We make science kits for schools and want to add a wooden solar-powered car that pupils build and then race. We pack loose pieces in flat boxes and have nobody to assemble them.

1. We need 20,000 kits a year.
2. The car runs on sunlight alone, from a supply of 2 V and 0.26 W in full sun. It stops in shade.
3. In full sun on a smooth, level floor it starts without a push and reaches at least 0.7 m/s.
4. The finished car fits a storage tray of 160 x 105 x 70 mm (length, width, height) and weighs no more than 120 g.
5. No loose piece is thicker than 25 mm when it lies flat in the box.
6. Pupils of ten and over build it in a double lesson of 90 minutes. They have their hands and wood glue, but no tools and no soldering iron. No step needs a push of more than 70 N.
7. Pupils lean on things. The car must bear 50 N pressed straight down on the middle of its highest part.
8. Apart from the wheels, nothing comes within 1.5 mm of the floor when the car stands freely.
9. The drive from motor to wheels stays in plain sight, because the lesson is about it.
10. We change the car's outline every year. Body pieces therefore can't need a tool of their own. Running gear stays the same for years and may be tooled once.
11. It is used dry, in classrooms and outdoors in fair weather.

## Design

**What a quarter of a watt can move**

At the 120 g limit the car weighs 1.18 N. I take 5% of that as rolling and bearing drag, so 0.059 N. On a 30 mm wheel this needs 0.059 x 15 = 0.88 N mm.

The supply gives 0.26 / 2 = 130 mA. A flat 2 V solar motor makes about 0.87 N mm from that current and runs at 2,200 rpm free. Driving the axle directly, it would have nothing to spare for starting a car at the mass limit. One spur stage of 3:1 at 85% efficiency gives 0.87 x 3 x 0.85 = 2.2 N mm, or 0.15 N at the floor.

The finished car is estimated at 96 g, with 0.047 N of drag. The motor then carries 0.28 N mm of its 1.14 N mm stall torque (0.87 x 170 / 130) and turns at about 1,660 rpm. That is 553 rpm at the wheels, or 0.87 m/s. At 120 g it would be 0.80 m/s.

The panel is a bought 60 x 60 mm unit. Its four cells in series give 2 V.

**A body that changes every year**

A moulded chassis would need a new tool for each outline, so the body is cut from sheet by laser, and its plates pack flat. Plywood would serve, but its thickness varies more across a sheet, and every slot here is one board wide. I choose 3 mm MDF, measured for each batch.

Eight plates make the body. Two walls stand in the floor, 40 mm apart inside. A nose plate, a panel bearer and a spoiler tie them together, and a rail on each side carries the axles. Slots are 0.1 mm shorter than their tabs. The wall joints also get wood glue, which holds a joint that was cut loose.

A level panel over the motor would hide the drive. The panel therefore lies ahead of it, on a bonnet that slopes at 17 degrees. With the sun overhead this costs 4% of the light (cos 17° = 0.956). The body stays open at the rear, where the gear shows.

**Holding the motor without setting it by eye**

A motor strapped to the floor would leave the gear mesh to the pupil's eye. Instead, the 24.4 mm can is pushed through a 24.6 mm hole in the right wall until its lead outlet meets the wood. Three flats in the hole, 0.1 mm tight across the can, crush and grip it.

When the wall is stood in the floor, the can drops 0.8 mm into a window of 12.6 x 8.8 mm. The window's long edges square the can and its ends keep it from walking out. The price is that the motor can't be changed once the wall is glued.

**Seventeen teeth and fifty-one**

The teeth are module 0.5. A 12 and 48 tooth pair would have 15 mm centres. With the motor equally far forward, its axis would sink to 9 mm above the floor plate, and its 12.3 mm hole radius would cut right through the wall's 3 mm foot. With 17 and 51 teeth the centres are 17 mm, and 2.1 mm of the foot remains.

The gear has a profile shift of -0.5 and the pinion +0.5. The gear is then 26 mm across and clears the ground by 15 - 13 = 2.0 mm.

The body settles 0.15 mm onto its axles, so I draw the centres at 17.15 mm and they close to 17.01 mm. Thinned teeth and deep roots allow for cutting errors beyond that. The pinion is 6 mm wide and the gear 3 mm, so they stay in full mesh through 0.6 mm of side play each way.

**A hand on the spoiler**

The spoiler lies close to the rear axle, which takes 50 x 90.5 / 98 = 46 N, or 23 N at each rail. From the tyre's middle to the rail's middle is 10 mm, so the axle bends with 230 N mm. In 2 mm wire that is 230 / 0.785 = 293 MPa, which hard-drawn C45 bears, as it yields above 500 MPa.

The gear sinks about 1.1 mm with the bent axle. The tyres add an estimated 0.3 mm, which leaves 0.6 mm. A 1.5 mm wire would sag 3.2 times as far and put the gear on the ground.

The spoiler spans 40 mm and is 20 mm wide in the middle: 50 x 40 / 4 / 30 = 17 MPa, against about 23 MPa for the board. Where the floor's tab passes through the rail, plain bending gives about 11 MPa.

The axles turn dry in 2.3 mm holes in the MDF. The running pressure is only 0.24 N / (2 x 3 mm) = 0.04 MPa.

**Hubs that a pupil can press on**

A plain press fit on a 2 mm shaft would vary too much for a hand. Wheels, gear and pinion slide on a 2.1 mm bore and meet four small crush ribs, 1.9 mm between crests, at its far end. I estimate 45 to 60 N for a wheel, to be tested.

The gear's push goes into the edge of the floor, beside the motor window. Its ribs are therefore 1.5 mm long instead of 3 mm, for about 27 N. That edge also places the gear along the axle.

**What is tooled once**

- Pinion (nylon), gear (acetal) and rims (ABS) are injection moulded. Nylon on acetal runs dry.
- Tyres are moulded TPE, 0.6 mm under the rim's size, and stretch over a rib.
- Axles are plain wire, 86 mm long, cut, chamfered at both ends and then plated. Both are alike and have no wrong way round.
- Spacers are chopped from polyethylene tube. They leave 1.2 mm of side play in all.
- Two foam tape pads hold the panel.

**Two leads, no switch**

The leads run from the motor's outlet down the outside of the right wall and in through a 3 mm hole. No plug would pass it, so the pupil twists the bare ends together and pushes silicone sleeves over them. Swapping the leads reverses the car. No lead crosses a moving joint, and the panel gives less than the motor's 170 mA stall current.

**Order of building**

1. Push the pinion onto the motor and the motor into its wall. Glue both walls into the floor.
2. While the glue sets, push on the rails and fit the tyres. Put a spacer and a wheel on one end of each axle.
3. Once the glue has set, hold the gear against the floor's edge and push the rear axle through it. Pass the front axle through, then add the other spacers and wheels.
4. Glue on bearer, nose plate and spoiler.
5. Join the leads, try the direction in the sun, then stick on the panel. It covers the splices, so this comes last.

**Against the brief**

1. 20,000 a year: to be tested. The moulded parts suit it, but laser time hasn't been tried.
2. Sunlight only, 2 V and 0.26 W: met by the panel's rating. Nothing stores charge, so shade stops the car.
3. Starting and 0.7 m/s: to be tested; worked out at 0.87 m/s.
4. Tray: met, at 142 x 95 x 62 mm with side play and stretched tyres. Mass: 96 g estimated, to be weighed.
5. Loose thickness: met; the motor with its shaft is thickest, at 19.5 mm.
6. Lesson time and 70 N: to be tested. The motor needs an estimated 50 to 60 N, and the narrow wood round its hole depends on an even laser cut.
7. 50 N: to be tested; the sections worked out above hold. On one of the spoiler's ears, 15 mm out from the slot, the same hand gives 50 x 15 / 20.4 = 37 MPa at the slot and would break it. This stays open: the ears must be cut back to 8 mm beyond the slots, which gives 20 MPa.
8. Clearance: met, 2.0 mm.
9. Drive in sight: met from behind, where the body is open; from above the spoiler covers the pinion. The gear has no guard, so grit and fingers can reach it; a clear one has to be worked out before release.
10. No tool for body pieces: met by the eight plates. The tape pads need a small die, which a new outline leaves unchanged.
11. Dry use: met; MDF swells if it is left wet.

One more weakness: when the sun stands lower than about 28 degrees behind the car, the spoiler begins to shade the panel. By then the sun's low angle to the panel has cut the direct light to sin 11° = 19%, or 25 mA, and starting takes 0.28 / 0.87 x 130 = 42 mA. Either the bonnet must be flatter or the buyer must agree to start races toward a low sun; I have yet to ask.

design.py (build123d, millimetres) builds the pieces and their assembly, and ends with product, the parts list, where each made piece names the folder of its shop programs. Its other words: bodies: what moves as one, the first standing still; joins: how the copies of a body hold; joints: a tree, each at 0 in the pose drawn; couples: gears, screws, belts and cables; rolls: how it runs on the floor; cables: drawn only; order: each copy with the way it comes from, and how far; show: about six seconds of the product at work; along: threaded on before the wire is fixed; yearly: how many are made in a year; spec: the ratings, loads, sizes and flows of such a product; drives: what moves each axis.

FILE: design.py
"""Wooden solar car kit: a slotted MDF body, a 2 V panel wired straight to a flat motor, one spur stage to the rear axle.

+x is the car's left, -y is forward, z is up.
"""
from math import acos, atan2, cos, degrees, hypot, pi, radians, sin, sqrt, tan

from build123d import *


# Board and slot joints
T = 3  # MDF, measured for each batch
TAB_TIGHT = 0.1  # a slot is so much shorter than its tab; a trial cut sets the kerf offset to hold this
TAB_LEAD = 0.6  # radius on a tab's corners, its lead-in
TAB_PROUD = 0.5  # the tabs stand so far out of nose plate and spoiler

# Running gear
WHEELBASE = 98
WHEEL_D = 30
WHEEL_W = 11
WHEEL_X = 36  # inner edge of a wheel
AXLE_Y = WHEELBASE / 2
AXLE_Z = WHEEL_D / 2
AXLE_D = 2  # toy axle wire
AXLE_CHAMFER = 0.3
AXLE_HOLE = 2.3  # dry bearing in the rail
AXLE_FLOAT = 0.6  # side play, each way
BORE = 2.1  # wheels, gear and pinion slide on their 2 mm shafts as far as the crush ribs
CRUSH_RIBS, CRUSH_W, CRUSH_L = 4, 0.2, 3  # they yield under a hand's push, which spares the hub
GEAR_CRUSH_L = 1.5  # shorter, as the floor's cheek takes the gear's push beside the motor's window
CRUSH_D = 1.9  # between the ribs' crests
BORE_LEAD = 0.3
SPACER_D, SPACER_BORE, SPACER_L = 4, 2.2, 1.5

# Floor
FLOOR_W = 60
FLOOR_FRONT, FLOOR_REAR = -75, 67
FLOOR_TOP = 19.5
FLOOR_FRONT_R, FLOOR_REAR_R = 5, 4
FORK_W, FORK_R = 27, 2  # opening for the axle gear
FORK_Y = 32  # where the opening ends
CHEEK_X, CHEEK_REAR = -11.3, 53  # the opening's right edge steps in here, and stops the gear's hub
CRADLE_PLAY = 0.15  # at each end of the window that the motor lies in
SIDE_TAB_L, SIDE_TAB_Y, SIDE_TAB_OUT, SIDE_TAB_R = 10, 20.5, 5.5, 1.2

# Rails; heights are above the ground
RAIL_TOP, RAIL_BOTTOM = 23, 11.5
RAIL_SHOULDER_Y = 42  # the top edge falls away from here
RAIL_ARCH_Y = 38  # the lower edge drops to the lobe from here
RAIL_BLEND_R = 4
LOBE_Y, LOBE_Z, LOBE_R = 54.5, 10.5, 6.3

# Walls; heights are above the floor
WALL_X = 21.5  # middle of the board
WALL_FRONT, WALL_REAR = -70.5, 57
WALL_H = 38.5
WALL_TIP_R, WALL_REAR_R = 1.2, 10
SLOPE = 17
KINK_Y, KINK_H = 27, 32.5  # where the slope meets the fin
FIN_Y, FIN_R = 36.5, 16  # front of the fin's top, and the arc that rises to it
FOOT_L = 26  # tabs into the floor, so long that their corners stand clear of the motor's seat
FOOT_FRONT_Y = -30  # the rear one lies under the motor
LEAD_HOLE_D, LEAD_HOLE_Y, LEAD_HOLE_H = 3, 13, 9.5

# Plates on the slope; S is measured up the slope from the kink
NOSE_W, NOSE_L, NOSE_R = 60, 22, 8
NOSE_S = -90.5
NOSE_TAB_L, NOSE_TAB_S = 10, -89.5
BEARER_W, BEARER_L, BEARER_R = 56, 15, 1
BEARER_S = -57
BEARER_TAB_L = 6
BEARER_PLAY = 0.6  # in the walls' notches
TAPE_W, TAPE_L, TAPE_T, TAPE_R = 17, 14, 1, 1
TAPE_X = 10

# Spoiler
SPOILER_W, SPOILER_R = 83, 9
SPOILER_FRONT, SPOILER_REAR, EAR_REAR = 29.5, 49.5, 59
EAR_ROOT_X, EAR_TIP_X = 26, 31.5
EAR_BLEND_R, EAR_TIP_R = 3, 1
FIN_TAB_L, FIN_TAB_Y = 6.5, 41.5

# Solar panel, 2 V 130 mA
PANEL_W, PANEL_T, PANEL_EDGE_R = 60, 2.5, 1.8
PANEL_S = -48
CELLS, CELL_W, CELL_L, CELL_GAP = 4, 13, 52, 0.6
FINGERS, FINGER_W, FINGER_PITCH = 9, 0.16, 1.4
RIBBON_W, RIBBON_L = 1.8, 12.4  # one length on each cell
END_TAB_X, END_TAB_L, END_TAB_W = 27.6, 1.1, 1.2  # where the last one goes down to the board
CELL_T, RIBBON_T = 0.3, 0.1
PAD_D, PAD_X, PAD_Y = 5, 12, 9  # solder pads on the back

# Flat solar motor, size 300
MOTOR_D, MOTOR_L, MOTOR_EDGE_R = 24.4, 12.3, 0.9
MOTOR_PLAY, MOTOR_TIGHT = 0.2, 0.1  # the wall's hole clears the can, but for flats that crush on it
SEAT_FLATS, SEAT_FLAT_ANGLE = 3, 75  # none lies on the thin webs behind and under the hole
MOTOR_X, MOTOR_Y = -14, 42.5  # its front face, its axis
MOTOR_BOSS_D, MOTOR_BOSS_H = 6, 1.2
MOTOR_HOLES, MOTOR_HOLE_D, MOTOR_HOLE_R, MOTOR_HOLE_ANGLE = 6, 1.7, 8.5, 28
MOTOR_PIN_HOLE_R = 9.2  # one more, between two of them
MOTOR_HOLE_DEEP = 2
CAP_D, CAP_SUNK, CAP_ANGLE = 23, 0.2, 60
CAP_DENT_R, CAP_DENT_L, CAP_DENT_W, CAP_DENT_DEEP = 8.3, 6, 3.2, 0.5
CAP_HOLE_D, CAP_HOLE_R, CAP_HOLE_TURN = 1.5, 5.2, 40
STAKES, STAKE_W = 3, 1.2  # notches where the can's rim is staked over the cap
OUTLET_ANGLE, OUTLET_W, OUTLET_OUT = 155, 5, 1
OUTLET_H = MOTOR_L - MOTOR_X - WALL_X - T / 2  # the motor is pushed in until its outlet meets the wall
SHAFT_D, SHAFT_L = 2, 6
SHAFT_IN, SHAFT_PLAY = 10, 0.04  # in the motor's sleeve bearings

# Leads, 28 AWG
LEAD_D = 1
LEAD_PITCH = 1.6
LEAD_BEND_R = 4
SLEEVE_D, SLEEVE_L = 1.8, 10
SLEEVE_X, SLEEVE_Y = PAD_X - 2 * LEAD_BEND_R, -1  # the splices lie on the floor, under the panel

# Spur stage, 3 : 1
MODULE, PRESSURE_ANGLE = 0.5, 20
PINION_TEETH, GEAR_TEETH = 17, 51
SHIFT = 0.5  # plus on the pinion, minus on the gear, which keeps it 2 mm off the ground
PINION_THIN, GEAR_THIN = 0.04, 0.18  # off each tooth, so that they run with the centres 0.3 close
DEDENDUM = 1.65  # in modules, deep for the same reason
ROOT_R = 0.15
MESH_PLAY = (AXLE_HOLE - AXLE_D) / 2  # on the centre distance: the body settles so far onto the axle
PINION_W = 6
PINION_DEEP = 4  # of its blind bore
GEAR_W, GEAR_WEB, GEAR_RIM_D, GEAR_HUB_D, GEAR_HUB_L = 3, 1.5, 20.5, 6, 6
GEAR_BOSS_H = 0.5  # the hub's short end, which keeps the teeth off the floor's cheek
RATIO = GEAR_TEETH / PINION_TEETH
CENTRES = MODULE * (PINION_TEETH + GEAR_TEETH) / 2 + MESH_PLAY
MOTOR_Z = AXLE_Z + sqrt(CENTRES**2 - (AXLE_Y - MOTOR_Y) ** 2)
CRADLE_W = 2 * sqrt((MOTOR_D / 2) ** 2 - (MOTOR_Z - FLOOR_TOP) ** 2)  # the can lies on both edges, 0.8 deep in the floor
PINION_X = MOTOR_X + SHAFT_L - PINION_DEEP
GEAR_X = CHEEK_X + AXLE_FLOAT + GEAR_BOSS_H

# Rim and tyre; z runs outward from the wheel's inner edge
DRAFT = 1
BLEND_R = 0.5  # inside corners of the mouldings
SEAT_D = 26
BARREL_WALL = 1.3
FACE_D, FACE_BORE = 22.4, 20.2
LIP_T = 1.3  # the tyre's outer side wall
RIB_H, RIB_W, RIB_CREST = 0.5, 2, 1  # keeps the tyre on
SEAT_FROM = 5  # the seat is cylindrical from here outward
SPOKE_BACK = 7.3
CENTRE_Z, SPOKE_END_Z, WEB_Z = 9, 9.8, 8.5
CENTRE_D, WEB_D, DISH_FROM = 6.4, 11.6, 3.7
PETALS, PETAL_R = 5, 8.3
PETAL_A, PETAL_B, SPOKE_W = 4.3, 2.2, 1.3  # half axes of a window, width of the spoke round it
SPOKE_BLEND_R = 0.35
DIMPLE_D, DIMPLE_R, DIMPLE_DEEP = 1, 3, 0.3
HUB_D, HUB_DEEP = 4.4, 7.9
SPACER_X = FLOOR_W / 2 + T + AXLE_FLOAT
HUB_OUT = WHEEL_X - SPACER_X - SPACER_L
TYRE_STRETCH = 0.6  # its bores are moulded so much under the rim's seats
SHOULDER_R = 1
GROOVES, GROOVE_PITCH, GROOVE_W, TREAD_DEEP = 3, 2, 0.6, 0.4
NOTCHES, NOTCH_W, NOTCH_L = 36, 0.6, 2.4
AXLE_L = 2 * (WHEEL_X - HUB_OUT + HUB_DEEP)

UP = (Align.CENTER, Align.CENTER, Align.MIN)
DOWN = (Align.CENTER, Align.CENTER, Align.MAX)


def polar(r, angle):
    return r * cos(radians(angle)), r * sin(radians(angle))


def corners(sketch, *points):
    """The sketch's vertices that lie at these points."""
    return [v for v in sketch.vertices() if any(hypot(v.X - x, v.Y - y) < 0.01 for x, y in points)]


def both_sides(*points):
    return [(side * x, y) for x, y in points for side in (1, -1)]


def on_slope(s, above=0):
    """A point of the wall's outline: s up the slope from the kink, and so far above it."""
    (ay, ah), (by, bh) = polar(s, SLOPE), polar(above, SLOPE + 90)
    return KINK_Y + ay + by, KINK_H + ah + bh


def tab_sketch(length, height, lead=TAB_LEAD):
    """A tab that rises from y = 0, with its free corners rounded."""
    with BuildSketch() as tab:
        Rectangle(length, height, align=(Align.CENTER, Align.MIN))
        fillet(tab.vertices().group_by(Axis.Y)[-1], lead)
    return tab.sketch


def slots_sketch(tab_length, y):
    """The two slots by which a plate sits on the walls."""
    with BuildSketch() as slots:
        with Locations(*both_sides((WALL_X, y))):
            Rectangle(T, tab_length - TAB_TIGHT)
    return slots.sketch


def make_floor():
    side_tab = tab_sketch(SIDE_TAB_L, SIDE_TAB_OUT, SIDE_TAB_R)
    slots = [slots_sketch(FOOT_L, y) for y in (FOOT_FRONT_Y, MOTOR_Y)]
    prong = FORK_W / 2
    fork = [(CHEEK_X, FORK_Y), (prong, FORK_Y), (prong, FLOOR_REAR), (-prong, FLOOR_REAR),
            (-prong, CHEEK_REAR + prong + CHEEK_X), (CHEEK_X, CHEEK_REAR)]
    with BuildPart() as floor:
        with BuildSketch() as outline:
            with Locations((0, FLOOR_FRONT)):
                Rectangle(FLOOR_W, FLOOR_REAR - FLOOR_FRONT, align=(Align.CENTER, Align.MIN))
            fillet(outline.vertices().group_by(Axis.Y)[0], FLOOR_FRONT_R)
            fillet(outline.vertices().group_by(Axis.Y)[-1], FLOOR_REAR_R)
            Polygon(*fork, align=None, mode=Mode.SUBTRACT)
            fillet(corners(outline, *fork), FORK_R)
            with Locations(*[Location((side * FLOOR_W / 2, y), -side * 90) for side in (1, -1) for y in (SIDE_TAB_Y, -SIDE_TAB_Y)]):
                add(side_tab)
            add(slots, mode=Mode.SUBTRACT)
            with Locations((MOTOR_X - MOTOR_L / 2, MOTOR_Y)):
                # cradle for the can of a size 300 motor: its long edges square the can, and its ends keep it from walking out
                Rectangle(MOTOR_L + 2 * CRADLE_PLAY, CRADLE_W, mode=Mode.SUBTRACT)
        extrude(amount=T)
    return floor.part


def wall_sketch():
    """Both walls' outline: x runs rearward, y up from the floor."""
    tip = [(WALL_FRONT, 0), on_slope((WALL_FRONT - KINK_Y) / cos(radians(SLOPE)))]
    foot = tab_sketch(FOOT_L, T)
    nose_tab = tab_sketch(NOSE_TAB_L, T + TAB_PROUD)
    bearer_tab = tab_sketch(BEARER_TAB_L, T)
    fin_tab = tab_sketch(FIN_TAB_L, T + TAB_PROUD)
    with BuildSketch() as outline:
        with BuildLine():
            Polyline(on_slope(0), tip[1], tip[0], (WALL_REAR, 0), (WALL_REAR, WALL_H), (FIN_Y, WALL_H))
            RadiusArc((FIN_Y, WALL_H), on_slope(0), -FIN_R)
        make_face()
        fillet(corners(outline, *tip), WALL_TIP_R)
        fillet(corners(outline, (WALL_REAR, WALL_H)), WALL_REAR_R)
        with Locations(Location(on_slope(BEARER_S, -T), SLOPE)):
            Rectangle(BEARER_L + BEARER_PLAY, 2 * T, align=(Align.CENTER, Align.MIN), mode=Mode.SUBTRACT)
            add(bearer_tab)
        with Locations(Location(on_slope(NOSE_TAB_S), SLOPE)):
            add(nose_tab)
        with Locations((FIN_TAB_Y, WALL_H)):
            add(fin_tab)
        with Locations(*[Location((y, 0), 180) for y in (FOOT_FRONT_Y, MOTOR_Y)]):
            add(foot)
    return outline.sketch


def make_left_wall():
    outline = wall_sketch()
    with BuildPart() as wall:
        extrude(outline, T, dir=(0, 0, 1))
    return wall.part


def make_right_wall():
    outline = wall_sketch()
    with BuildPart() as wall:
        extrude(outline, T, dir=(0, 0, 1))
        with BuildSketch():
            with Locations((MOTOR_Y, MOTOR_Z - FLOOR_TOP)):
                Circle((MOTOR_D + MOTOR_PLAY) / 2)  # push fit for the can of a size 300 motor
                with PolarLocations((MOTOR_D - MOTOR_TIGHT) / 2, SEAT_FLATS, SEAT_FLAT_ANGLE):
                    Rectangle(T, MOTOR_D, align=(Align.MIN, Align.CENTER), mode=Mode.SUBTRACT)
        extrude(amount=T, mode=Mode.SUBTRACT)
        with Locations((LEAD_HOLE_Y, LEAD_HOLE_H, T)):
            Hole(LEAD_HOLE_D / 2)
    return wall.part


def lobe_tangent(y, z, way):
    """Where a straight edge from (y, z) touches the rail's lobe: above it for way = -1, below it for way = 1."""
    angle = atan2(z - LOBE_Z, y - LOBE_Y) + way * acos(LOBE_R / hypot(y - LOBE_Y, z - LOBE_Z))
    return LOBE_Y + LOBE_R * cos(angle), LOBE_Z + LOBE_R * sin(angle)


def make_rail():
    shoulder, arch = (RAIL_SHOULDER_Y, RAIL_TOP), (RAIL_ARCH_Y, RAIL_BOTTOM)
    upper, lower = lobe_tangent(*shoulder, -1), lobe_tangent(*arch, 1)
    with BuildPart() as rail:
        with BuildSketch() as outline:
            with BuildLine():
                Polyline((0, RAIL_TOP), shoulder, upper)
                ThreePointArc(upper, (LOBE_Y + LOBE_R, LOBE_Z), lower)
                Polyline(lower, arch, (0, RAIL_BOTTOM))
                mirror(about=Plane.YZ)
            make_face()
            fillet(corners(outline, *both_sides(shoulder, arch)), RAIL_BLEND_R)
            with Locations(*both_sides((SIDE_TAB_Y, FLOOR_TOP - T / 2))):
                Rectangle(SIDE_TAB_L - TAB_TIGHT, T, mode=Mode.SUBTRACT)
            with Locations(*both_sides((AXLE_Y, AXLE_Z))):
                Circle(AXLE_HOLE / 2, mode=Mode.SUBTRACT)
        extrude(amount=T, dir=(0, 0, 1))
    return rail.part


def make_nose_plate():
    slots = slots_sketch(NOSE_TAB_L, NOSE_TAB_S - NOSE_S)
    with BuildPart() as nose:
        with BuildSketch() as outline:
            Rectangle(NOSE_W, NOSE_L)
            fillet(outline.vertices().group_by(Axis.Y)[0], NOSE_R)
            add(slots, mode=Mode.SUBTRACT)
        extrude(amount=T)
    return nose.part


def make_panel_bearer():
    slots = slots_sketch(BEARER_TAB_L, 0)
    with BuildPart() as bearer:
        with BuildSketch():
            RectangleRounded(BEARER_W, BEARER_L, BEARER_R)
            add(slots, mode=Mode.SUBTRACT)
        extrude(amount=T)
    return bearer.part


def make_spoiler():
    front, tip = (SPOILER_W / 2, SPOILER_FRONT), (SPOILER_W / 2, EAR_REAR)
    ear, root = (EAR_TIP_X, EAR_REAR), (EAR_ROOT_X, SPOILER_REAR)
    half = [front, tip, ear, root]
    slots = slots_sketch(FIN_TAB_L, FIN_TAB_Y)
    with BuildPart() as spoiler:
        with BuildSketch() as outline:
            Polygon(*half, *[(-x, y) for x, y in reversed(half)], align=None)
            fillet(corners(outline, *both_sides(front)), SPOILER_R)
            fillet(corners(outline, *both_sides(tip)), EAR_TIP_R)
            fillet(corners(outline, *both_sides(ear, root)), EAR_BLEND_R)
            add(slots, mode=Mode.SUBTRACT)
        extrude(amount=T)
    return spoiler.part


def make_tape_pad():
    with BuildPart() as pad:
        with BuildSketch():
            RectangleRounded(TAPE_W, TAPE_L, TAPE_R)
        extrude(amount=TAPE_T)
    return pad.part


def make_axle():
    """Plain wire: both axles are alike, and go in either way round."""
    with BuildPart() as axle:
        Cylinder(AXLE_D / 2, AXLE_L)
        chamfer(axle.edges().filter_by(GeomType.CIRCLE), AXLE_CHAMFER)
    return axle.part


def make_spacer():
    with BuildPart() as spacer:
        with BuildSketch():
            Circle(SPACER_D / 2)
            Circle(SPACER_BORE / 2, mode=Mode.SUBTRACT)
        extrude(amount=SPACER_L)
    return spacer.part


def teeth_sketch(teeth, shift, thin):
    """An involute spur wheel with one tooth on +x; its flanks are radial under the base circle."""
    pitch, alpha = MODULE * teeth / 2, radians(PRESSURE_ANGLE)
    base, tip, root = pitch * cos(alpha), pitch + MODULE * (1 + shift), pitch - MODULE * (DEDENDUM - shift)
    thick = MODULE * (pi / 2 + 2 * shift * tan(alpha)) - thin

    def half_angle(r):
        roll = acos(min(base / r, 1))
        return degrees(thick / (2 * pitch) + tan(alpha) - alpha - tan(roll) + roll)

    flank = [base + (tip - base) * (k / 4) ** 2 for k in range(5)]
    step = 360 / teeth
    with BuildSketch() as wheel:
        with BuildLine():
            for middle in (k * step for k in range(teeth)):
                rising = [polar(r, middle - half_angle(r)) for r in flank]
                falling = [polar(r, middle + half_angle(r)) for r in reversed(flank)]
                front, back = (polar(root, middle + way * half_angle(root)) for way in (-1, 1))
                Line(front, rising[0])
                Spline(*rising)
                ThreePointArc(rising[-1], polar(tip, middle), falling[0])
                Spline(*falling)
                Line(falling[-1], back)
                ThreePointArc(back, polar(root, middle + step / 2), polar(root, middle + step - half_angle(root)))
        make_face()
        fillet([v for v in wheel.vertices() if hypot(v.X, v.Y) < root + 0.01], ROOT_R)
    return wheel.sketch


def circles(part, d, z):
    """The part's round edges of this diameter at this height."""
    return [e for e in part.edges().filter_by(GeomType.CIRCLE) if abs(2 * e.radius - d) < 1e-3 and abs(e.arc_center.Z - z) < 1e-3]


def ribbed_bore(depth, rib_length=CRUSH_L):
    """The room for a 2 mm shaft, from its mouth at z = 0: a lead-in, a plain guide, and crush ribs at the far end."""
    with BuildPart() as bore:
        Cone(BORE / 2 + BORE_LEAD, BORE / 2, BORE_LEAD, align=UP)
        Cylinder(BORE / 2, depth, align=UP)
        with BuildSketch(Plane.XY.offset(depth)):
            with PolarLocations(BORE / 2, CRUSH_RIBS, 180 / CRUSH_RIBS):
                Rectangle(BORE / 2, CRUSH_W)
            Circle(CRUSH_D / 2, mode=Mode.SUBTRACT)
        extrude(amount=-rib_length, mode=Mode.SUBTRACT)
    return bore.part


def make_pinion():
    teeth, bore = teeth_sketch(PINION_TEETH, SHIFT, PINION_THIN), ribbed_bore(PINION_DEEP)
    with BuildPart() as pinion:
        extrude(teeth, PINION_W, dir=(0, 0, 1))
        add(bore, mode=Mode.SUBTRACT)  # the motor's shaft bottoms in it
    return pinion.part


def make_axle_gear():
    teeth, bore = teeth_sketch(GEAR_TEETH, -SHIFT, GEAR_THIN), ribbed_bore(GEAR_HUB_L + GEAR_BOSS_H, GEAR_CRUSH_L)
    recess = (GEAR_W - GEAR_WEB) / 2
    with BuildPart() as gear:
        extrude(teeth, GEAR_W, dir=(0, 0, 1))
        with BuildSketch(Plane.XY.offset(GEAR_W), Plane.XY.reverse()):
            Circle(GEAR_RIM_D / 2)
            Circle(GEAR_HUB_D / 2, mode=Mode.SUBTRACT)
        extrude(amount=-recess, mode=Mode.SUBTRACT)
        with BuildSketch(Plane.XY.offset(GEAR_W)):
            Circle(GEAR_HUB_D / 2)
        extrude(amount=GEAR_HUB_L - GEAR_W, taper=DRAFT)
        Cylinder(GEAR_HUB_D / 2, GEAR_BOSS_H, align=DOWN)
        fillet([e for d in (GEAR_RIM_D, GEAR_HUB_D) for z in (recess, GEAR_W - recess) for e in circles(gear, d, z)], BLEND_R)
        with Locations(Location((0, 0, GEAR_HUB_L), (180, 0, 0))):
            add(bore, mode=Mode.SUBTRACT)  # the axle enters at the hub's long end
    return gear.part


def lean(height):
    """What the draft takes off over this height."""
    return height * tan(radians(DRAFT))


def rib_outline(seat):
    """The rib round the rim and its groove in the tyre, from the inner side outward."""
    return [(seat, SPOKE_BACK - RIB_W / 2), (seat + RIB_H, SPOKE_BACK - RIB_CREST / 2),
            (seat + RIB_H, SPOKE_BACK + RIB_CREST / 2), (seat, SPOKE_BACK + RIB_W / 2)]


def petal(grow, way):
    """An oval boss (way = -1) or window (way = 1) of the wheel's face, with its draft."""
    with BuildPart() as oval:
        for z in (SPOKE_BACK, WHEEL_W):
            more = grow + way * lean(z - SPOKE_BACK)
            with BuildSketch(Plane.XY.offset(z)):
                Ellipse(PETAL_A + more, PETAL_B + more)
        loft()
    return oval.part


def make_rim():
    seat, face, inside = SEAT_D / 2, FACE_D / 2, FACE_BORE / 2
    shoulder = WHEEL_W - LIP_T
    boss, window, bore = petal(SPOKE_W, -1), petal(0, 1), ribbed_bore(HUB_DEEP)
    with BuildPart() as rim:
        # five U-shaped spokes round a sunken centre
        with BuildSketch(Plane.XY.offset(SPOKE_BACK)):
            Circle(WEB_D / 2)
        extrude(amount=WEB_Z - SPOKE_BACK, taper=DRAFT)
        with BuildSketch(Plane.XY.offset(WEB_Z)):
            Circle(CENTRE_D / 2)
        extrude(amount=WHEEL_W - WEB_Z, taper=DRAFT)
        with PolarLocations(PETAL_R, PETALS):
            add(boss)
            add(window, mode=Mode.SUBTRACT)
        Cylinder((face + inside) / 2, WHEEL_W, align=UP, mode=Mode.INTERSECT)
        # the face is dished toward the centre
        with BuildSketch(Plane.XZ):
            Polygon((0, CENTRE_Z), (DISH_FROM, CENTRE_Z), (face, SPOKE_END_Z), (face, WHEEL_W), (0, WHEEL_W), align=None)
        revolve(axis=Axis.Z, mode=Mode.SUBTRACT)
        with Locations((0, 0, CENTRE_Z)), PolarLocations(DIMPLE_R, PETALS):
            Cone(DIMPLE_D / 4, DIMPLE_D / 2, DIMPLE_DEEP, align=DOWN, mode=Mode.SUBTRACT)
        # barrel with its rib, and the hub
        with BuildSketch(Plane.XZ):
            Polygon(
                (seat - BARREL_WALL + lean(SPOKE_BACK), 0), (seat - lean(SEAT_FROM), 0), (seat, SEAT_FROM), *rib_outline(seat),
                (seat, shoulder - BORE_LEAD), (seat - BORE_LEAD, shoulder), (face, shoulder), (face - lean(LIP_T), WHEEL_W),
                (inside + lean(WHEEL_W - SPOKE_BACK), WHEEL_W), (inside, SPOKE_BACK), (seat - BARREL_WALL, SPOKE_BACK), align=None)
            Polygon((0, -HUB_OUT), (HUB_D / 2 - lean(SPOKE_BACK + HUB_OUT), -HUB_OUT), (HUB_D / 2, SPOKE_BACK), (0, SPOKE_BACK), align=None)
        revolve(axis=Axis.Z)
        fillet(circles(rim, HUB_D, SPOKE_BACK) + circles(rim, SEAT_D - 2 * BARREL_WALL, SPOKE_BACK), BLEND_R)
        spoke_ends = [e for e in rim.edges() if e.bounding_box().size.Z > 1 and e.geom_type == GeomType.BSPLINE
                      and all(abs(hypot(v.X, v.Y) - inside) < 0.1 for v in e.vertices())]
        fillet(spoke_ends + circles(rim, FACE_D, shoulder), SPOKE_BLEND_R)
        with Locations((0, 0, -HUB_OUT)):
            add(bore, mode=Mode.SUBTRACT)  # the axle bottoms in it
    return rim.part


def make_tyre():
    # drawn as moulded: stretched on its rim, the tread is about 0.5 larger across
    tread, seat, lip = WHEEL_D / 2, (SEAT_D - TYRE_STRETCH) / 2, (FACE_D - TYRE_STRETCH) / 2
    shoulder = WHEEL_W - LIP_T
    with BuildPart() as tyre:
        with BuildSketch(Plane.XZ) as section:
            Polygon(
                (seat + BORE_LEAD, 0), (tread, 0), (tread, WHEEL_W), (lip, WHEEL_W), (lip, shoulder), (seat, shoulder),
                *reversed(rib_outline(seat)), (seat, SEAT_FROM), (seat - lean(SEAT_FROM - BORE_LEAD), BORE_LEAD), align=None)
            fillet(corners(section, (tread, 0), (tread, WHEEL_W)), SHOULDER_R)
            with Locations((tread, WHEEL_W / 2)), GridLocations(0, GROOVE_PITCH, 1, GROOVES):
                SlotOverall(2 * TREAD_DEEP, GROOVE_W, mode=Mode.SUBTRACT)
        revolve(axis=Axis.Z)
        with BuildSketch(Plane.XY, Plane.XY.offset(WHEEL_W - NOTCH_L)):
            with PolarLocations(tread, NOTCHES):
                Rectangle(2 * TREAD_DEEP, NOTCH_W)
        extrude(amount=NOTCH_L, mode=Mode.SUBTRACT)
        # the two middle ribs are cut into blocks, half a pitch off the shoulders' notches
        with BuildSketch(Plane.XY.offset(WHEEL_W / 2)):
            with PolarLocations(tread, NOTCHES, 180 / NOTCHES):
                Rectangle(TREAD_DEEP, NOTCH_W)
        extrude(amount=GROOVE_PITCH, both=True, mode=Mode.SUBTRACT)
    return tyre.part


def outlet_sketch():
    with BuildSketch() as outlet:
        with PolarLocations(MOTOR_D / 2, 1, OUTLET_ANGLE):
            Rectangle(2 * OUTLET_OUT, OUTLET_W)
    return outlet.sketch


def make_motor_can():
    """The front face lies on z = 0 and the shaft points to +z."""
    outlet = outlet_sketch()
    back = Plane.XY.offset(-MOTOR_L)
    with BuildPart() as can:
        Cylinder(MOTOR_D / 2, MOTOR_L, align=DOWN)
        fillet(can.edges().sort_by(Axis.Z)[-1], MOTOR_EDGE_R)
        with Locations(back):
            Cylinder(CAP_D / 2, CAP_SUNK, align=UP, mode=Mode.SUBTRACT)
            with PolarLocations(CAP_D / 2, STAKES, OUTLET_ANGLE + 180):
                Box(MOTOR_D - CAP_D + STAKE_W, STAKE_W, CAP_SUNK, align=UP, mode=Mode.SUBTRACT)
        with Locations((0, 0, -MOTOR_L / 2)):
            Cylinder(MOTOR_BOSS_D / 2, MOTOR_L + 2 * MOTOR_BOSS_H)  # houses both sleeve bearings
        fillet([can.edges().sort_by(Axis.Z)[k] for k in (0, -1)], MOTOR_BOSS_H / 2)
        with Locations((0, 0, -SHAFT_IN)):
            Cylinder((SHAFT_D + SHAFT_PLAY) / 2, MOTOR_L, align=UP, mode=Mode.SUBTRACT)
        with BuildSketch():
            with PolarLocations(MOTOR_HOLE_R, MOTOR_HOLES, MOTOR_HOLE_ANGLE):
                Circle(MOTOR_HOLE_D / 2)
            with PolarLocations(MOTOR_PIN_HOLE_R, 1, MOTOR_HOLE_ANGLE + 180 / MOTOR_HOLES):
                Circle(MOTOR_HOLE_D / 2)
        extrude(amount=-MOTOR_HOLE_DEEP, mode=Mode.SUBTRACT)
        with BuildSketch(back):
            with PolarLocations(CAP_DENT_R, 2, CAP_ANGLE):
                SlotOverall(CAP_DENT_L, CAP_DENT_W, rotation=90)
        extrude(amount=CAP_SUNK + CAP_DENT_DEEP, mode=Mode.SUBTRACT)
        with BuildSketch(back):
            for turn in (-CAP_HOLE_TURN, CAP_HOLE_TURN):
                with PolarLocations(CAP_HOLE_R, 2, CAP_ANGLE + turn):
                    Circle(CAP_HOLE_D / 2)
        extrude(amount=MOTOR_HOLE_DEEP, mode=Mode.SUBTRACT)
        extrude(back * outlet, OUTLET_H, mode=Mode.SUBTRACT)
    return can.part


def make_motor_terminal_block():
    """The black outlet in the motor's cap, where both leads meet the brushes."""
    outlet = outlet_sketch()
    with BuildPart() as block:
        extrude(Plane.XY.offset(-MOTOR_L) * outlet, OUTLET_H)
    return block.part


def make_motor_shaft():
    with BuildPart() as shaft:
        with Locations((0, 0, -SHAFT_IN)):
            Cylinder(SHAFT_D / 2, SHAFT_IN + SHAFT_L, align=UP)
        chamfer(shaft.edges().sort_by(Axis.Z)[-1], AXLE_CHAMFER)
    return shaft.part


def cells_sketch():
    with BuildSketch() as cells:
        with GridLocations(CELL_W + CELL_GAP, 0, CELLS, 1):
            Rectangle(CELL_W, CELL_L)
    return cells.sketch


def make_panel_conductors():
    """The ribbons that join the cells in series, their collecting fingers and the two pads on the back."""
    with BuildPart() as conductors:
        with BuildSketch(Plane.XY.offset(PANEL_T)):
            with GridLocations(CELL_W + CELL_GAP, 0, CELLS, 1):
                Rectangle(RIBBON_L, RIBBON_W)  # its link to the next cell's back, under the epoxy, isn't drawn
                with GridLocations(FINGER_PITCH, 0, FINGERS, 1):
                    Rectangle(FINGER_W, CELL_L - FINGER_PITCH)
            with Locations((END_TAB_X, 0)):
                Rectangle(END_TAB_L, END_TAB_W)
        extrude(amount=-RIBBON_T)
        with Locations(*both_sides((PAD_X, PAD_Y))):
            Cylinder(PAD_D / 2, RIBBON_T, align=UP)
    return conductors.part


def make_panel_cells():
    outline, conductors = cells_sketch(), make_panel_conductors()
    with BuildPart() as cells:
        extrude(Plane.XY.offset(PANEL_T) * outline, -CELL_T)
        add(conductors, mode=Mode.SUBTRACT)
    return cells.part


def make_panel_board():
    """Black glass-fibre backing under a cushion of epoxy."""
    outline, conductors = cells_sketch(), make_panel_conductors()
    with BuildPart() as board:
        Box(PANEL_W, PANEL_W, PANEL_T, align=UP)
        fillet(board.edges().group_by(Axis.Z)[-1], PANEL_EDGE_R)
        extrude(Plane.XY.offset(PANEL_T) * outline, -CELL_T, mode=Mode.SUBTRACT)
        add(conductors, mode=Mode.SUBTRACT)
    return board.part


def make_splice_sleeve():
    with BuildPart() as sleeve:
        Cylinder(SLEEVE_D / 2, SLEEVE_L, align=UP)
        Hole(LEAD_D / 2)
    return sleeve.part


def across(x, y=0, z=0, turn=0):
    """A place whose z points to the car's left, whose x points rearward and whose y points up."""
    return Pos(x, y, z) * Location(Plane.YZ) * Rot(0, 0, turn)


def sloped(s, above=0, x=0):
    y, h = on_slope(s, above)
    return Pos(x, y, FLOOR_TOP + h) * Rot(SLOPE, 0, 0)


def outward(side, x, y):
    """A place on an axle whose z points away from the car's middle."""
    return across(side * x, y, AXLE_Z, SPOKE_TURN) * Rot(0 if side > 0 else 180, 0, 0)


HUBS = [(side, y) for y in (-AXLE_Y, AXLE_Y) for side in (1, -1)]
SPOKE_TURN = 10
MESH_ANGLE = degrees(atan2(AXLE_Z - MOTOR_Z, AXLE_Y - MOTOR_Y))  # from the motor to the rear axle
MOTOR_AT = across(MOTOR_X, MOTOR_Y, MOTOR_Z)
PANEL_AT = sloped(PANEL_S, TAPE_T)
LEAD_Z = FLOOR_TOP + LEAD_HOLE_H


def splice_at(side):
    """The rear end of a splice; z points forward along it."""
    return Pos(side * SLEEVE_X, SLEEVE_Y, FLOOR_TOP + SLEEVE_D / 2) * Rot(90, 0, 0)


def lead(side):
    """From the motor's outlet, in through the right wall's hole, down to the splice, and in a loop up to the panel's pad.

    The loop lets the splice be lifted over the walls to be twisted, and is too short to reach the gears.
    """
    inward, forward, aside = Vector(1, 0, 0), Vector(0, -1, 0), Vector(side, 0, 0)
    out, rising = Vector(0, *polar(1, OUTLET_ANGLE)), Vector(0, *polar(1, SLOPE + 90))
    outlet = (MOTOR_AT * Rot(0, 0, OUTLET_ANGLE) * Pos(MOTOR_D / 2 + OUTLET_OUT, -side * LEAD_PITCH / 2, OUTLET_H / 2 - MOTOR_L)).position
    hole = Vector(-WALL_X, LEAD_HOLE_Y, LEAD_Z + side * LEAD_PITCH / 2)
    falling = Vector(0, hole.Y - outlet.Y, hole.Z - outlet.Z).normalized()
    bow = hole - (inward + falling) * LEAD_BEND_R - inward
    crest = outlet + (out + falling) * (LEAD_BEND_R + side * LEAD_PITCH / 2) * tan(radians(out.get_angle(falling)) / 2)
    splice = splice_at(side).position
    loop = splice + forward * SLEEVE_L + (forward + aside) * LEAD_BEND_R
    back = loop + (aside - forward) * LEAD_BEND_R
    climb = back + (rising - forward) * LEAD_BEND_R * tan(radians(SLOPE + 90) / 2)
    pad = (PANEL_AT * Pos(side * PAD_X, PAD_Y, 0)).position
    way = [(outlet, out), (crest, falling), (bow, falling), (hole - inward, inward), (hole + inward * T, inward),
           (splice, forward), (splice + forward * SLEEVE_L, forward), (loop, aside), (back, -forward), (climb, rising), (pad, rising)]
    return [["chassis", list(point), list(heading)] for point, heading in way]


if __name__ == "__main__":
    rail, axle, spacer, rim, tyre = make_rail(), make_axle(), make_spacer(), make_rim(), make_tyre()
    tape_pad, splice_sleeve = make_tape_pad(), make_splice_sleeve()
    assembly = Compound(children=[
        Pos(0, 0, FLOOR_TOP - T) * make_floor(),  # Floor-1
        across(WALL_X - T / 2, 0, FLOOR_TOP) * make_left_wall(),  # Left wall-1
        across(-WALL_X - T / 2, 0, FLOOR_TOP) * make_right_wall(),  # Right wall-1
        across(FLOOR_W / 2) * rail,  # Rail-1
        across(-FLOOR_W / 2 - T) * rail,  # Rail-2
        sloped(NOSE_S) * make_nose_plate(),  # Nose plate-1
        sloped(BEARER_S, -T) * make_panel_bearer(),  # Panel bearer-1
        Pos(0, 0, FLOOR_TOP + WALL_H) * make_spoiler(),  # Spoiler-1
        *[sloped(BEARER_S, 0, x) * tape_pad for x in (TAPE_X, -TAPE_X)],  # Tape pad
        PANEL_AT * make_panel_board(),  # Solar panel-1
        PANEL_AT * make_panel_cells(),  # Solar cells-1
        PANEL_AT * make_panel_conductors(),  # Solar conductors-1
        MOTOR_AT * make_motor_can(),  # Motor-1
        MOTOR_AT * make_motor_terminal_block(),  # Motor terminal block-1
        MOTOR_AT * make_motor_shaft(),  # Motor shaft-1
        across(PINION_X, MOTOR_Y, MOTOR_Z, MESH_ANGLE) * make_pinion(),  # Pinion-1
        across(GEAR_X, AXLE_Y, AXLE_Z, MESH_ANGLE + 180 + 180 / GEAR_TEETH) * make_axle_gear(),  # Axle gear-1
        *[across(0, y, AXLE_Z) * axle for y in (-AXLE_Y, AXLE_Y)],  # Axle
        *[outward(side, SPACER_X, y) * spacer for side, y in HUBS],  # Spacer
        *[outward(side, WHEEL_X, y) * rim for side, y in HUBS],  # Rim
        *[outward(side, WHEEL_X, y) * tyre for side, y in HUBS],  # Tyre
        *[splice_at(side) * splice_sleeve for side in (1, -1)],  # Splice sleeve
    ])

MOTOR = "flat brushed DC solar motor 300, 2 V, 2200 rpm, 170 mA stalled, with leads"
PANEL = "small solar panel 2 V 0.26 W, 60 x 60 x 2.5, epoxy, with leads"
MOTOR_RPM, MOTOR_WORKING_NM, MOTOR_STARTING_NM = 2200, 0.00027, 0.00087  # starting: at the panel's 130 mA
MESH_EFFICIENCY = 0.85
BARE_MDF = {"material": "MDF", "finish": "MDF"}
OFF_SLOPE = [0, *polar(1, SLOPE + 90)]
LEFT, RIGHT, ABOVE, BELOW = [1, 0, 0], [-1, 0, 0], [0, 0, 1], [0, 0, -1]

product = {
    "name": "Wooden solar car kit",
    "yearly": 20000,
    "pieces": {
        "Floor": {"folder": "floor", **BARE_MDF},
        "Left wall": {"folder": "left_wall", **BARE_MDF},
        "Right wall": {"folder": "right_wall", **BARE_MDF},
        "Rail": {"folder": "rail", **BARE_MDF},
        "Nose plate": {"folder": "nose_plate", **BARE_MDF},
        "Panel bearer": {"folder": "panel_bearer", **BARE_MDF},
        "Spoiler": {"folder": "spoiler", **BARE_MDF},
        "Tape pad": {"folder": "tape_pad", "material": "foam", "finish": "black foam"},
        "Pinion": {"folder": "pinion", "material": "PA6", "finish": "white plastic"},
        "Axle gear": {"folder": "axle_gear", "material": "acetal (POM)", "finish": "white plastic"},
        "Axle": {"folder": "axle", "material": "steel C45", "finish": "nickel"},
        "Spacer": {"folder": "spacer", "material": "HDPE", "finish": "white plastic"},
        "Rim": {"folder": "rim", "material": "ABS", "finish": "white plastic"},
        "Tyre": {"folder": "tyre", "material": "TPE", "finish": "black rubber"},
        "Solar panel": {"bought": PANEL, "material": "fibreglass and epoxy", "finish": "black plastic", "grams": 10.5},
        "Solar cells": {"bought": PANEL, "material": "silicon", "finish": "#161a5c plastic", "grams": 1.3},
        "Solar conductors": {"bought": PANEL, "material": "tinned copper", "finish": "tinned", "grams": 0.2},
        "Motor": {"bought": MOTOR, "material": "steel", "finish": "zinc steel", "grams": 21.5},
        "Motor terminal block": {"bought": MOTOR, "material": "PA6", "finish": "black plastic", "grams": 0.1},
        "Motor shaft": {"bought": MOTOR, "material": "steel", "finish": "steel", "grams": 0.4},
        "Splice sleeve": {"bought": "silicone sleeve 1 x 10", "material": "silicone", "finish": "black rubber", "grams": 0.02},
    },
    "bodies": {
        "chassis": ["Floor-1"],
        # the spacers float on their axles, between rail and hub, and needn't turn with them
        "front wheels": ["Axle-1", "Rim-1", "Rim-2", "Tyre-1", "Tyre-2", "Spacer-1", "Spacer-2"],
        "rear wheels": ["Axle-2", "Axle gear-1", "Rim-3", "Rim-4", "Tyre-3", "Tyre-4", "Spacer-3", "Spacer-4"],
        "rotor": ["Motor shaft-1", "Pinion-1"],
    },
    "joins": [
        # The walls' tabs are pressed home with a drop of wood glue, which holds one that the laser has cut loose.
        *[[plate, wall, how] for plate in ("Floor-1", "Nose plate-1", "Panel bearer-1", "Spoiler-1")
          for wall in ("Left wall-1", "Right wall-1") for how in ("press", "glue")],
        *[[side_rail, "Floor-1", "press"] for side_rail in ("Rail-1", "Rail-2")],  # dry; the wheels keep them on
        *[[pad, face, "glue"] for pad in ("Tape pad-1", "Tape pad-2") for face in ("Panel bearer-1", "Solar panel-1")],  # the tape's own adhesive
        ["Solar cells-1", "Solar panel-1", "glue"],  # cast in the panel's epoxy by its maker
        ["Motor-1", "Right wall-1", "press"],  # up to its outlet; the wall then holds it down in the floor's cradle
        ["Pinion-1", "Motor shaft-1", "press"],
        ["Axle gear-1", "Axle-2", "press"],
        *[[f"Rim-{n}", f"Axle-{(n + 1) // 2}", "press"] for n in (1, 2, 3, 4)],
        *[[f"Tyre-{n}", f"Rim-{n}", "press"] for n in (1, 2, 3, 4)],  # stretched on over the rib
    ],
    "joints": [
        {"name": "front axle", "type": "hinge", "on": "chassis", "moves": "front wheels", "at": [0, -AXLE_Y, AXLE_Z], "axis": LEFT},
        {"name": "rear axle", "type": "hinge", "on": "chassis", "moves": "rear wheels", "at": [0, AXLE_Y, AXLE_Z], "axis": LEFT},
        {"name": "motor", "type": "hinge", "on": "chassis", "moves": "rotor", "at": [MOTOR_X, MOTOR_Y, MOTOR_Z], "axis": LEFT},
    ],
    "couples": [{"follows": "motor", "drive": "rear axle", "ratio": -RATIO, "between": ["Pinion-1", "Axle gear-1"]}],
    # the motor sits one gear stage before this joint, and the speed is that with no load
    "drives": [{
        "joint": "rear axle", "by": ["Motor-1", "Motor shaft-1"], "speed": MOTOR_RPM * 6 / RATIO,
        "rated": MOTOR_WORKING_NM * RATIO * MESH_EFFICIENCY, "peak": MOTOR_STARTING_NM * RATIO * MESH_EFFICIENCY,
    }],
    "rolls": {
        "along": [0, -1, 0], "driven_by": "rear axle",
        "wheels": [["front axle", "Tyre-1"], ["front axle", "Tyre-2"], ["rear axle", "Tyre-3"], ["rear axle", "Tyre-4"]],
    },
    # One rail: the solar panel, 2 V and 130 mA in full sun, feeds the motor (55 mA working) with no driver or switch.
    # Red lead: plus pad to the motor's plus brush. Black lead: minus brush back to the minus pad.
    # There is no brake, encoder, sensor or fuse; shade stops the car, and the panel gives less than the motor's stall current.
    # Each lead is two, the motor's and the panel's, twisted together colour to colour under a push-on sleeve, and drawn as one
    "cables": [
        {"d": LEAD_D, "finish": "red plastic", "through": lead(1)},
        {"d": LEAD_D, "finish": "black plastic", "through": lead(-1)},
    ],
    "order": [
        {"put": ["Floor-1"]},
        {"group": "motor", "steps": [
            {"put": ["Motor-1", "Motor terminal block-1", "Motor shaft-1"]},
            {"put": ["Pinion-1"], "from": LEFT, "travel": 10},
        ]},
        {"group": "motor wall", "steps": [{"put": ["Right wall-1"]}, {"put": ["@motor"], "from": RIGHT, "travel": 25}]},
        {"put": ["@motor wall"], "from": ABOVE, "travel": 20},
        {"put": ["Left wall-1"], "from": ABOVE, "travel": 20},
        {"put": ["Rail-1"], "from": LEFT, "travel": 15},
        {"put": ["Rail-2"], "from": RIGHT, "travel": 15},
        *[{"group": f"wheel {n}", "steps": [{"put": [f"Rim-{n}"]}, {"put": [f"Tyre-{n}"], "from": way, "travel": 15}]}
          for n, way in enumerate((LEFT, RIGHT, LEFT, RIGHT), 1)],
        *[{"group": f"axle {n}", "steps": [
            {"put": [f"Axle-{n}"]},
            {"put": [f"Spacer-{2 * n - 1}"], "from": LEFT, "travel": 15},
            {"put": [f"@wheel {2 * n - 1}"], "from": LEFT, "travel": 15},
        ]} for n in (1, 2)],
        # The walls' glue sets first, as their feet stiffen the floor's cheek.
        # The gear is held against the floor's cheek, and the axle is pushed through it until the spacer meets the rail: that sets its place.
        {"put": ["Axle gear-1"], "from": BELOW, "travel": 30},
        *[{"put": [f"@axle {n}"], "from": LEFT, "travel": 90} for n in (2, 1)],
        {"put": ["Spacer-2", "Spacer-4"], "from": RIGHT, "travel": 15},
        *[{"put": [f"@wheel {n}"], "from": RIGHT, "travel": 15} for n in (2, 4)],
        {"put": ["Panel bearer-1", "Nose plate-1"], "from": OFF_SLOPE, "travel": 15},
        {"put": ["Spoiler-1"], "from": ABOVE, "travel": 15},
        {"put": ["Splice sleeve-1", "Splice sleeve-2"], "from": ABOVE, "travel": 40},  # pushed over the twisted leads, and laid down with them
        {"put": ["Tape pad-1", "Tape pad-2"], "from": OFF_SLOPE, "travel": 15},
        {"put": ["Solar panel-1", "Solar cells-1", "Solar conductors-1"], "from": OFF_SLOPE, "travel": 25},
    ],
    "show": [
        {"move": {"rear axle": 180}, "seconds": 1.5},
        {"move": {"rear axle": 1080}, "seconds": 4.5, "steady": True},
    ],
    "spec": {
        "grams": 96, "volts": 2, "watts": 0.26,
        "loads": [{"on": "Spoiler-1", "newtons": 50, "way": [0, 0, -1], "at": [0, FIN_TAB_Y, FLOOR_TOP + WALL_H + T]}],  # a hand that leans on it
    },
}
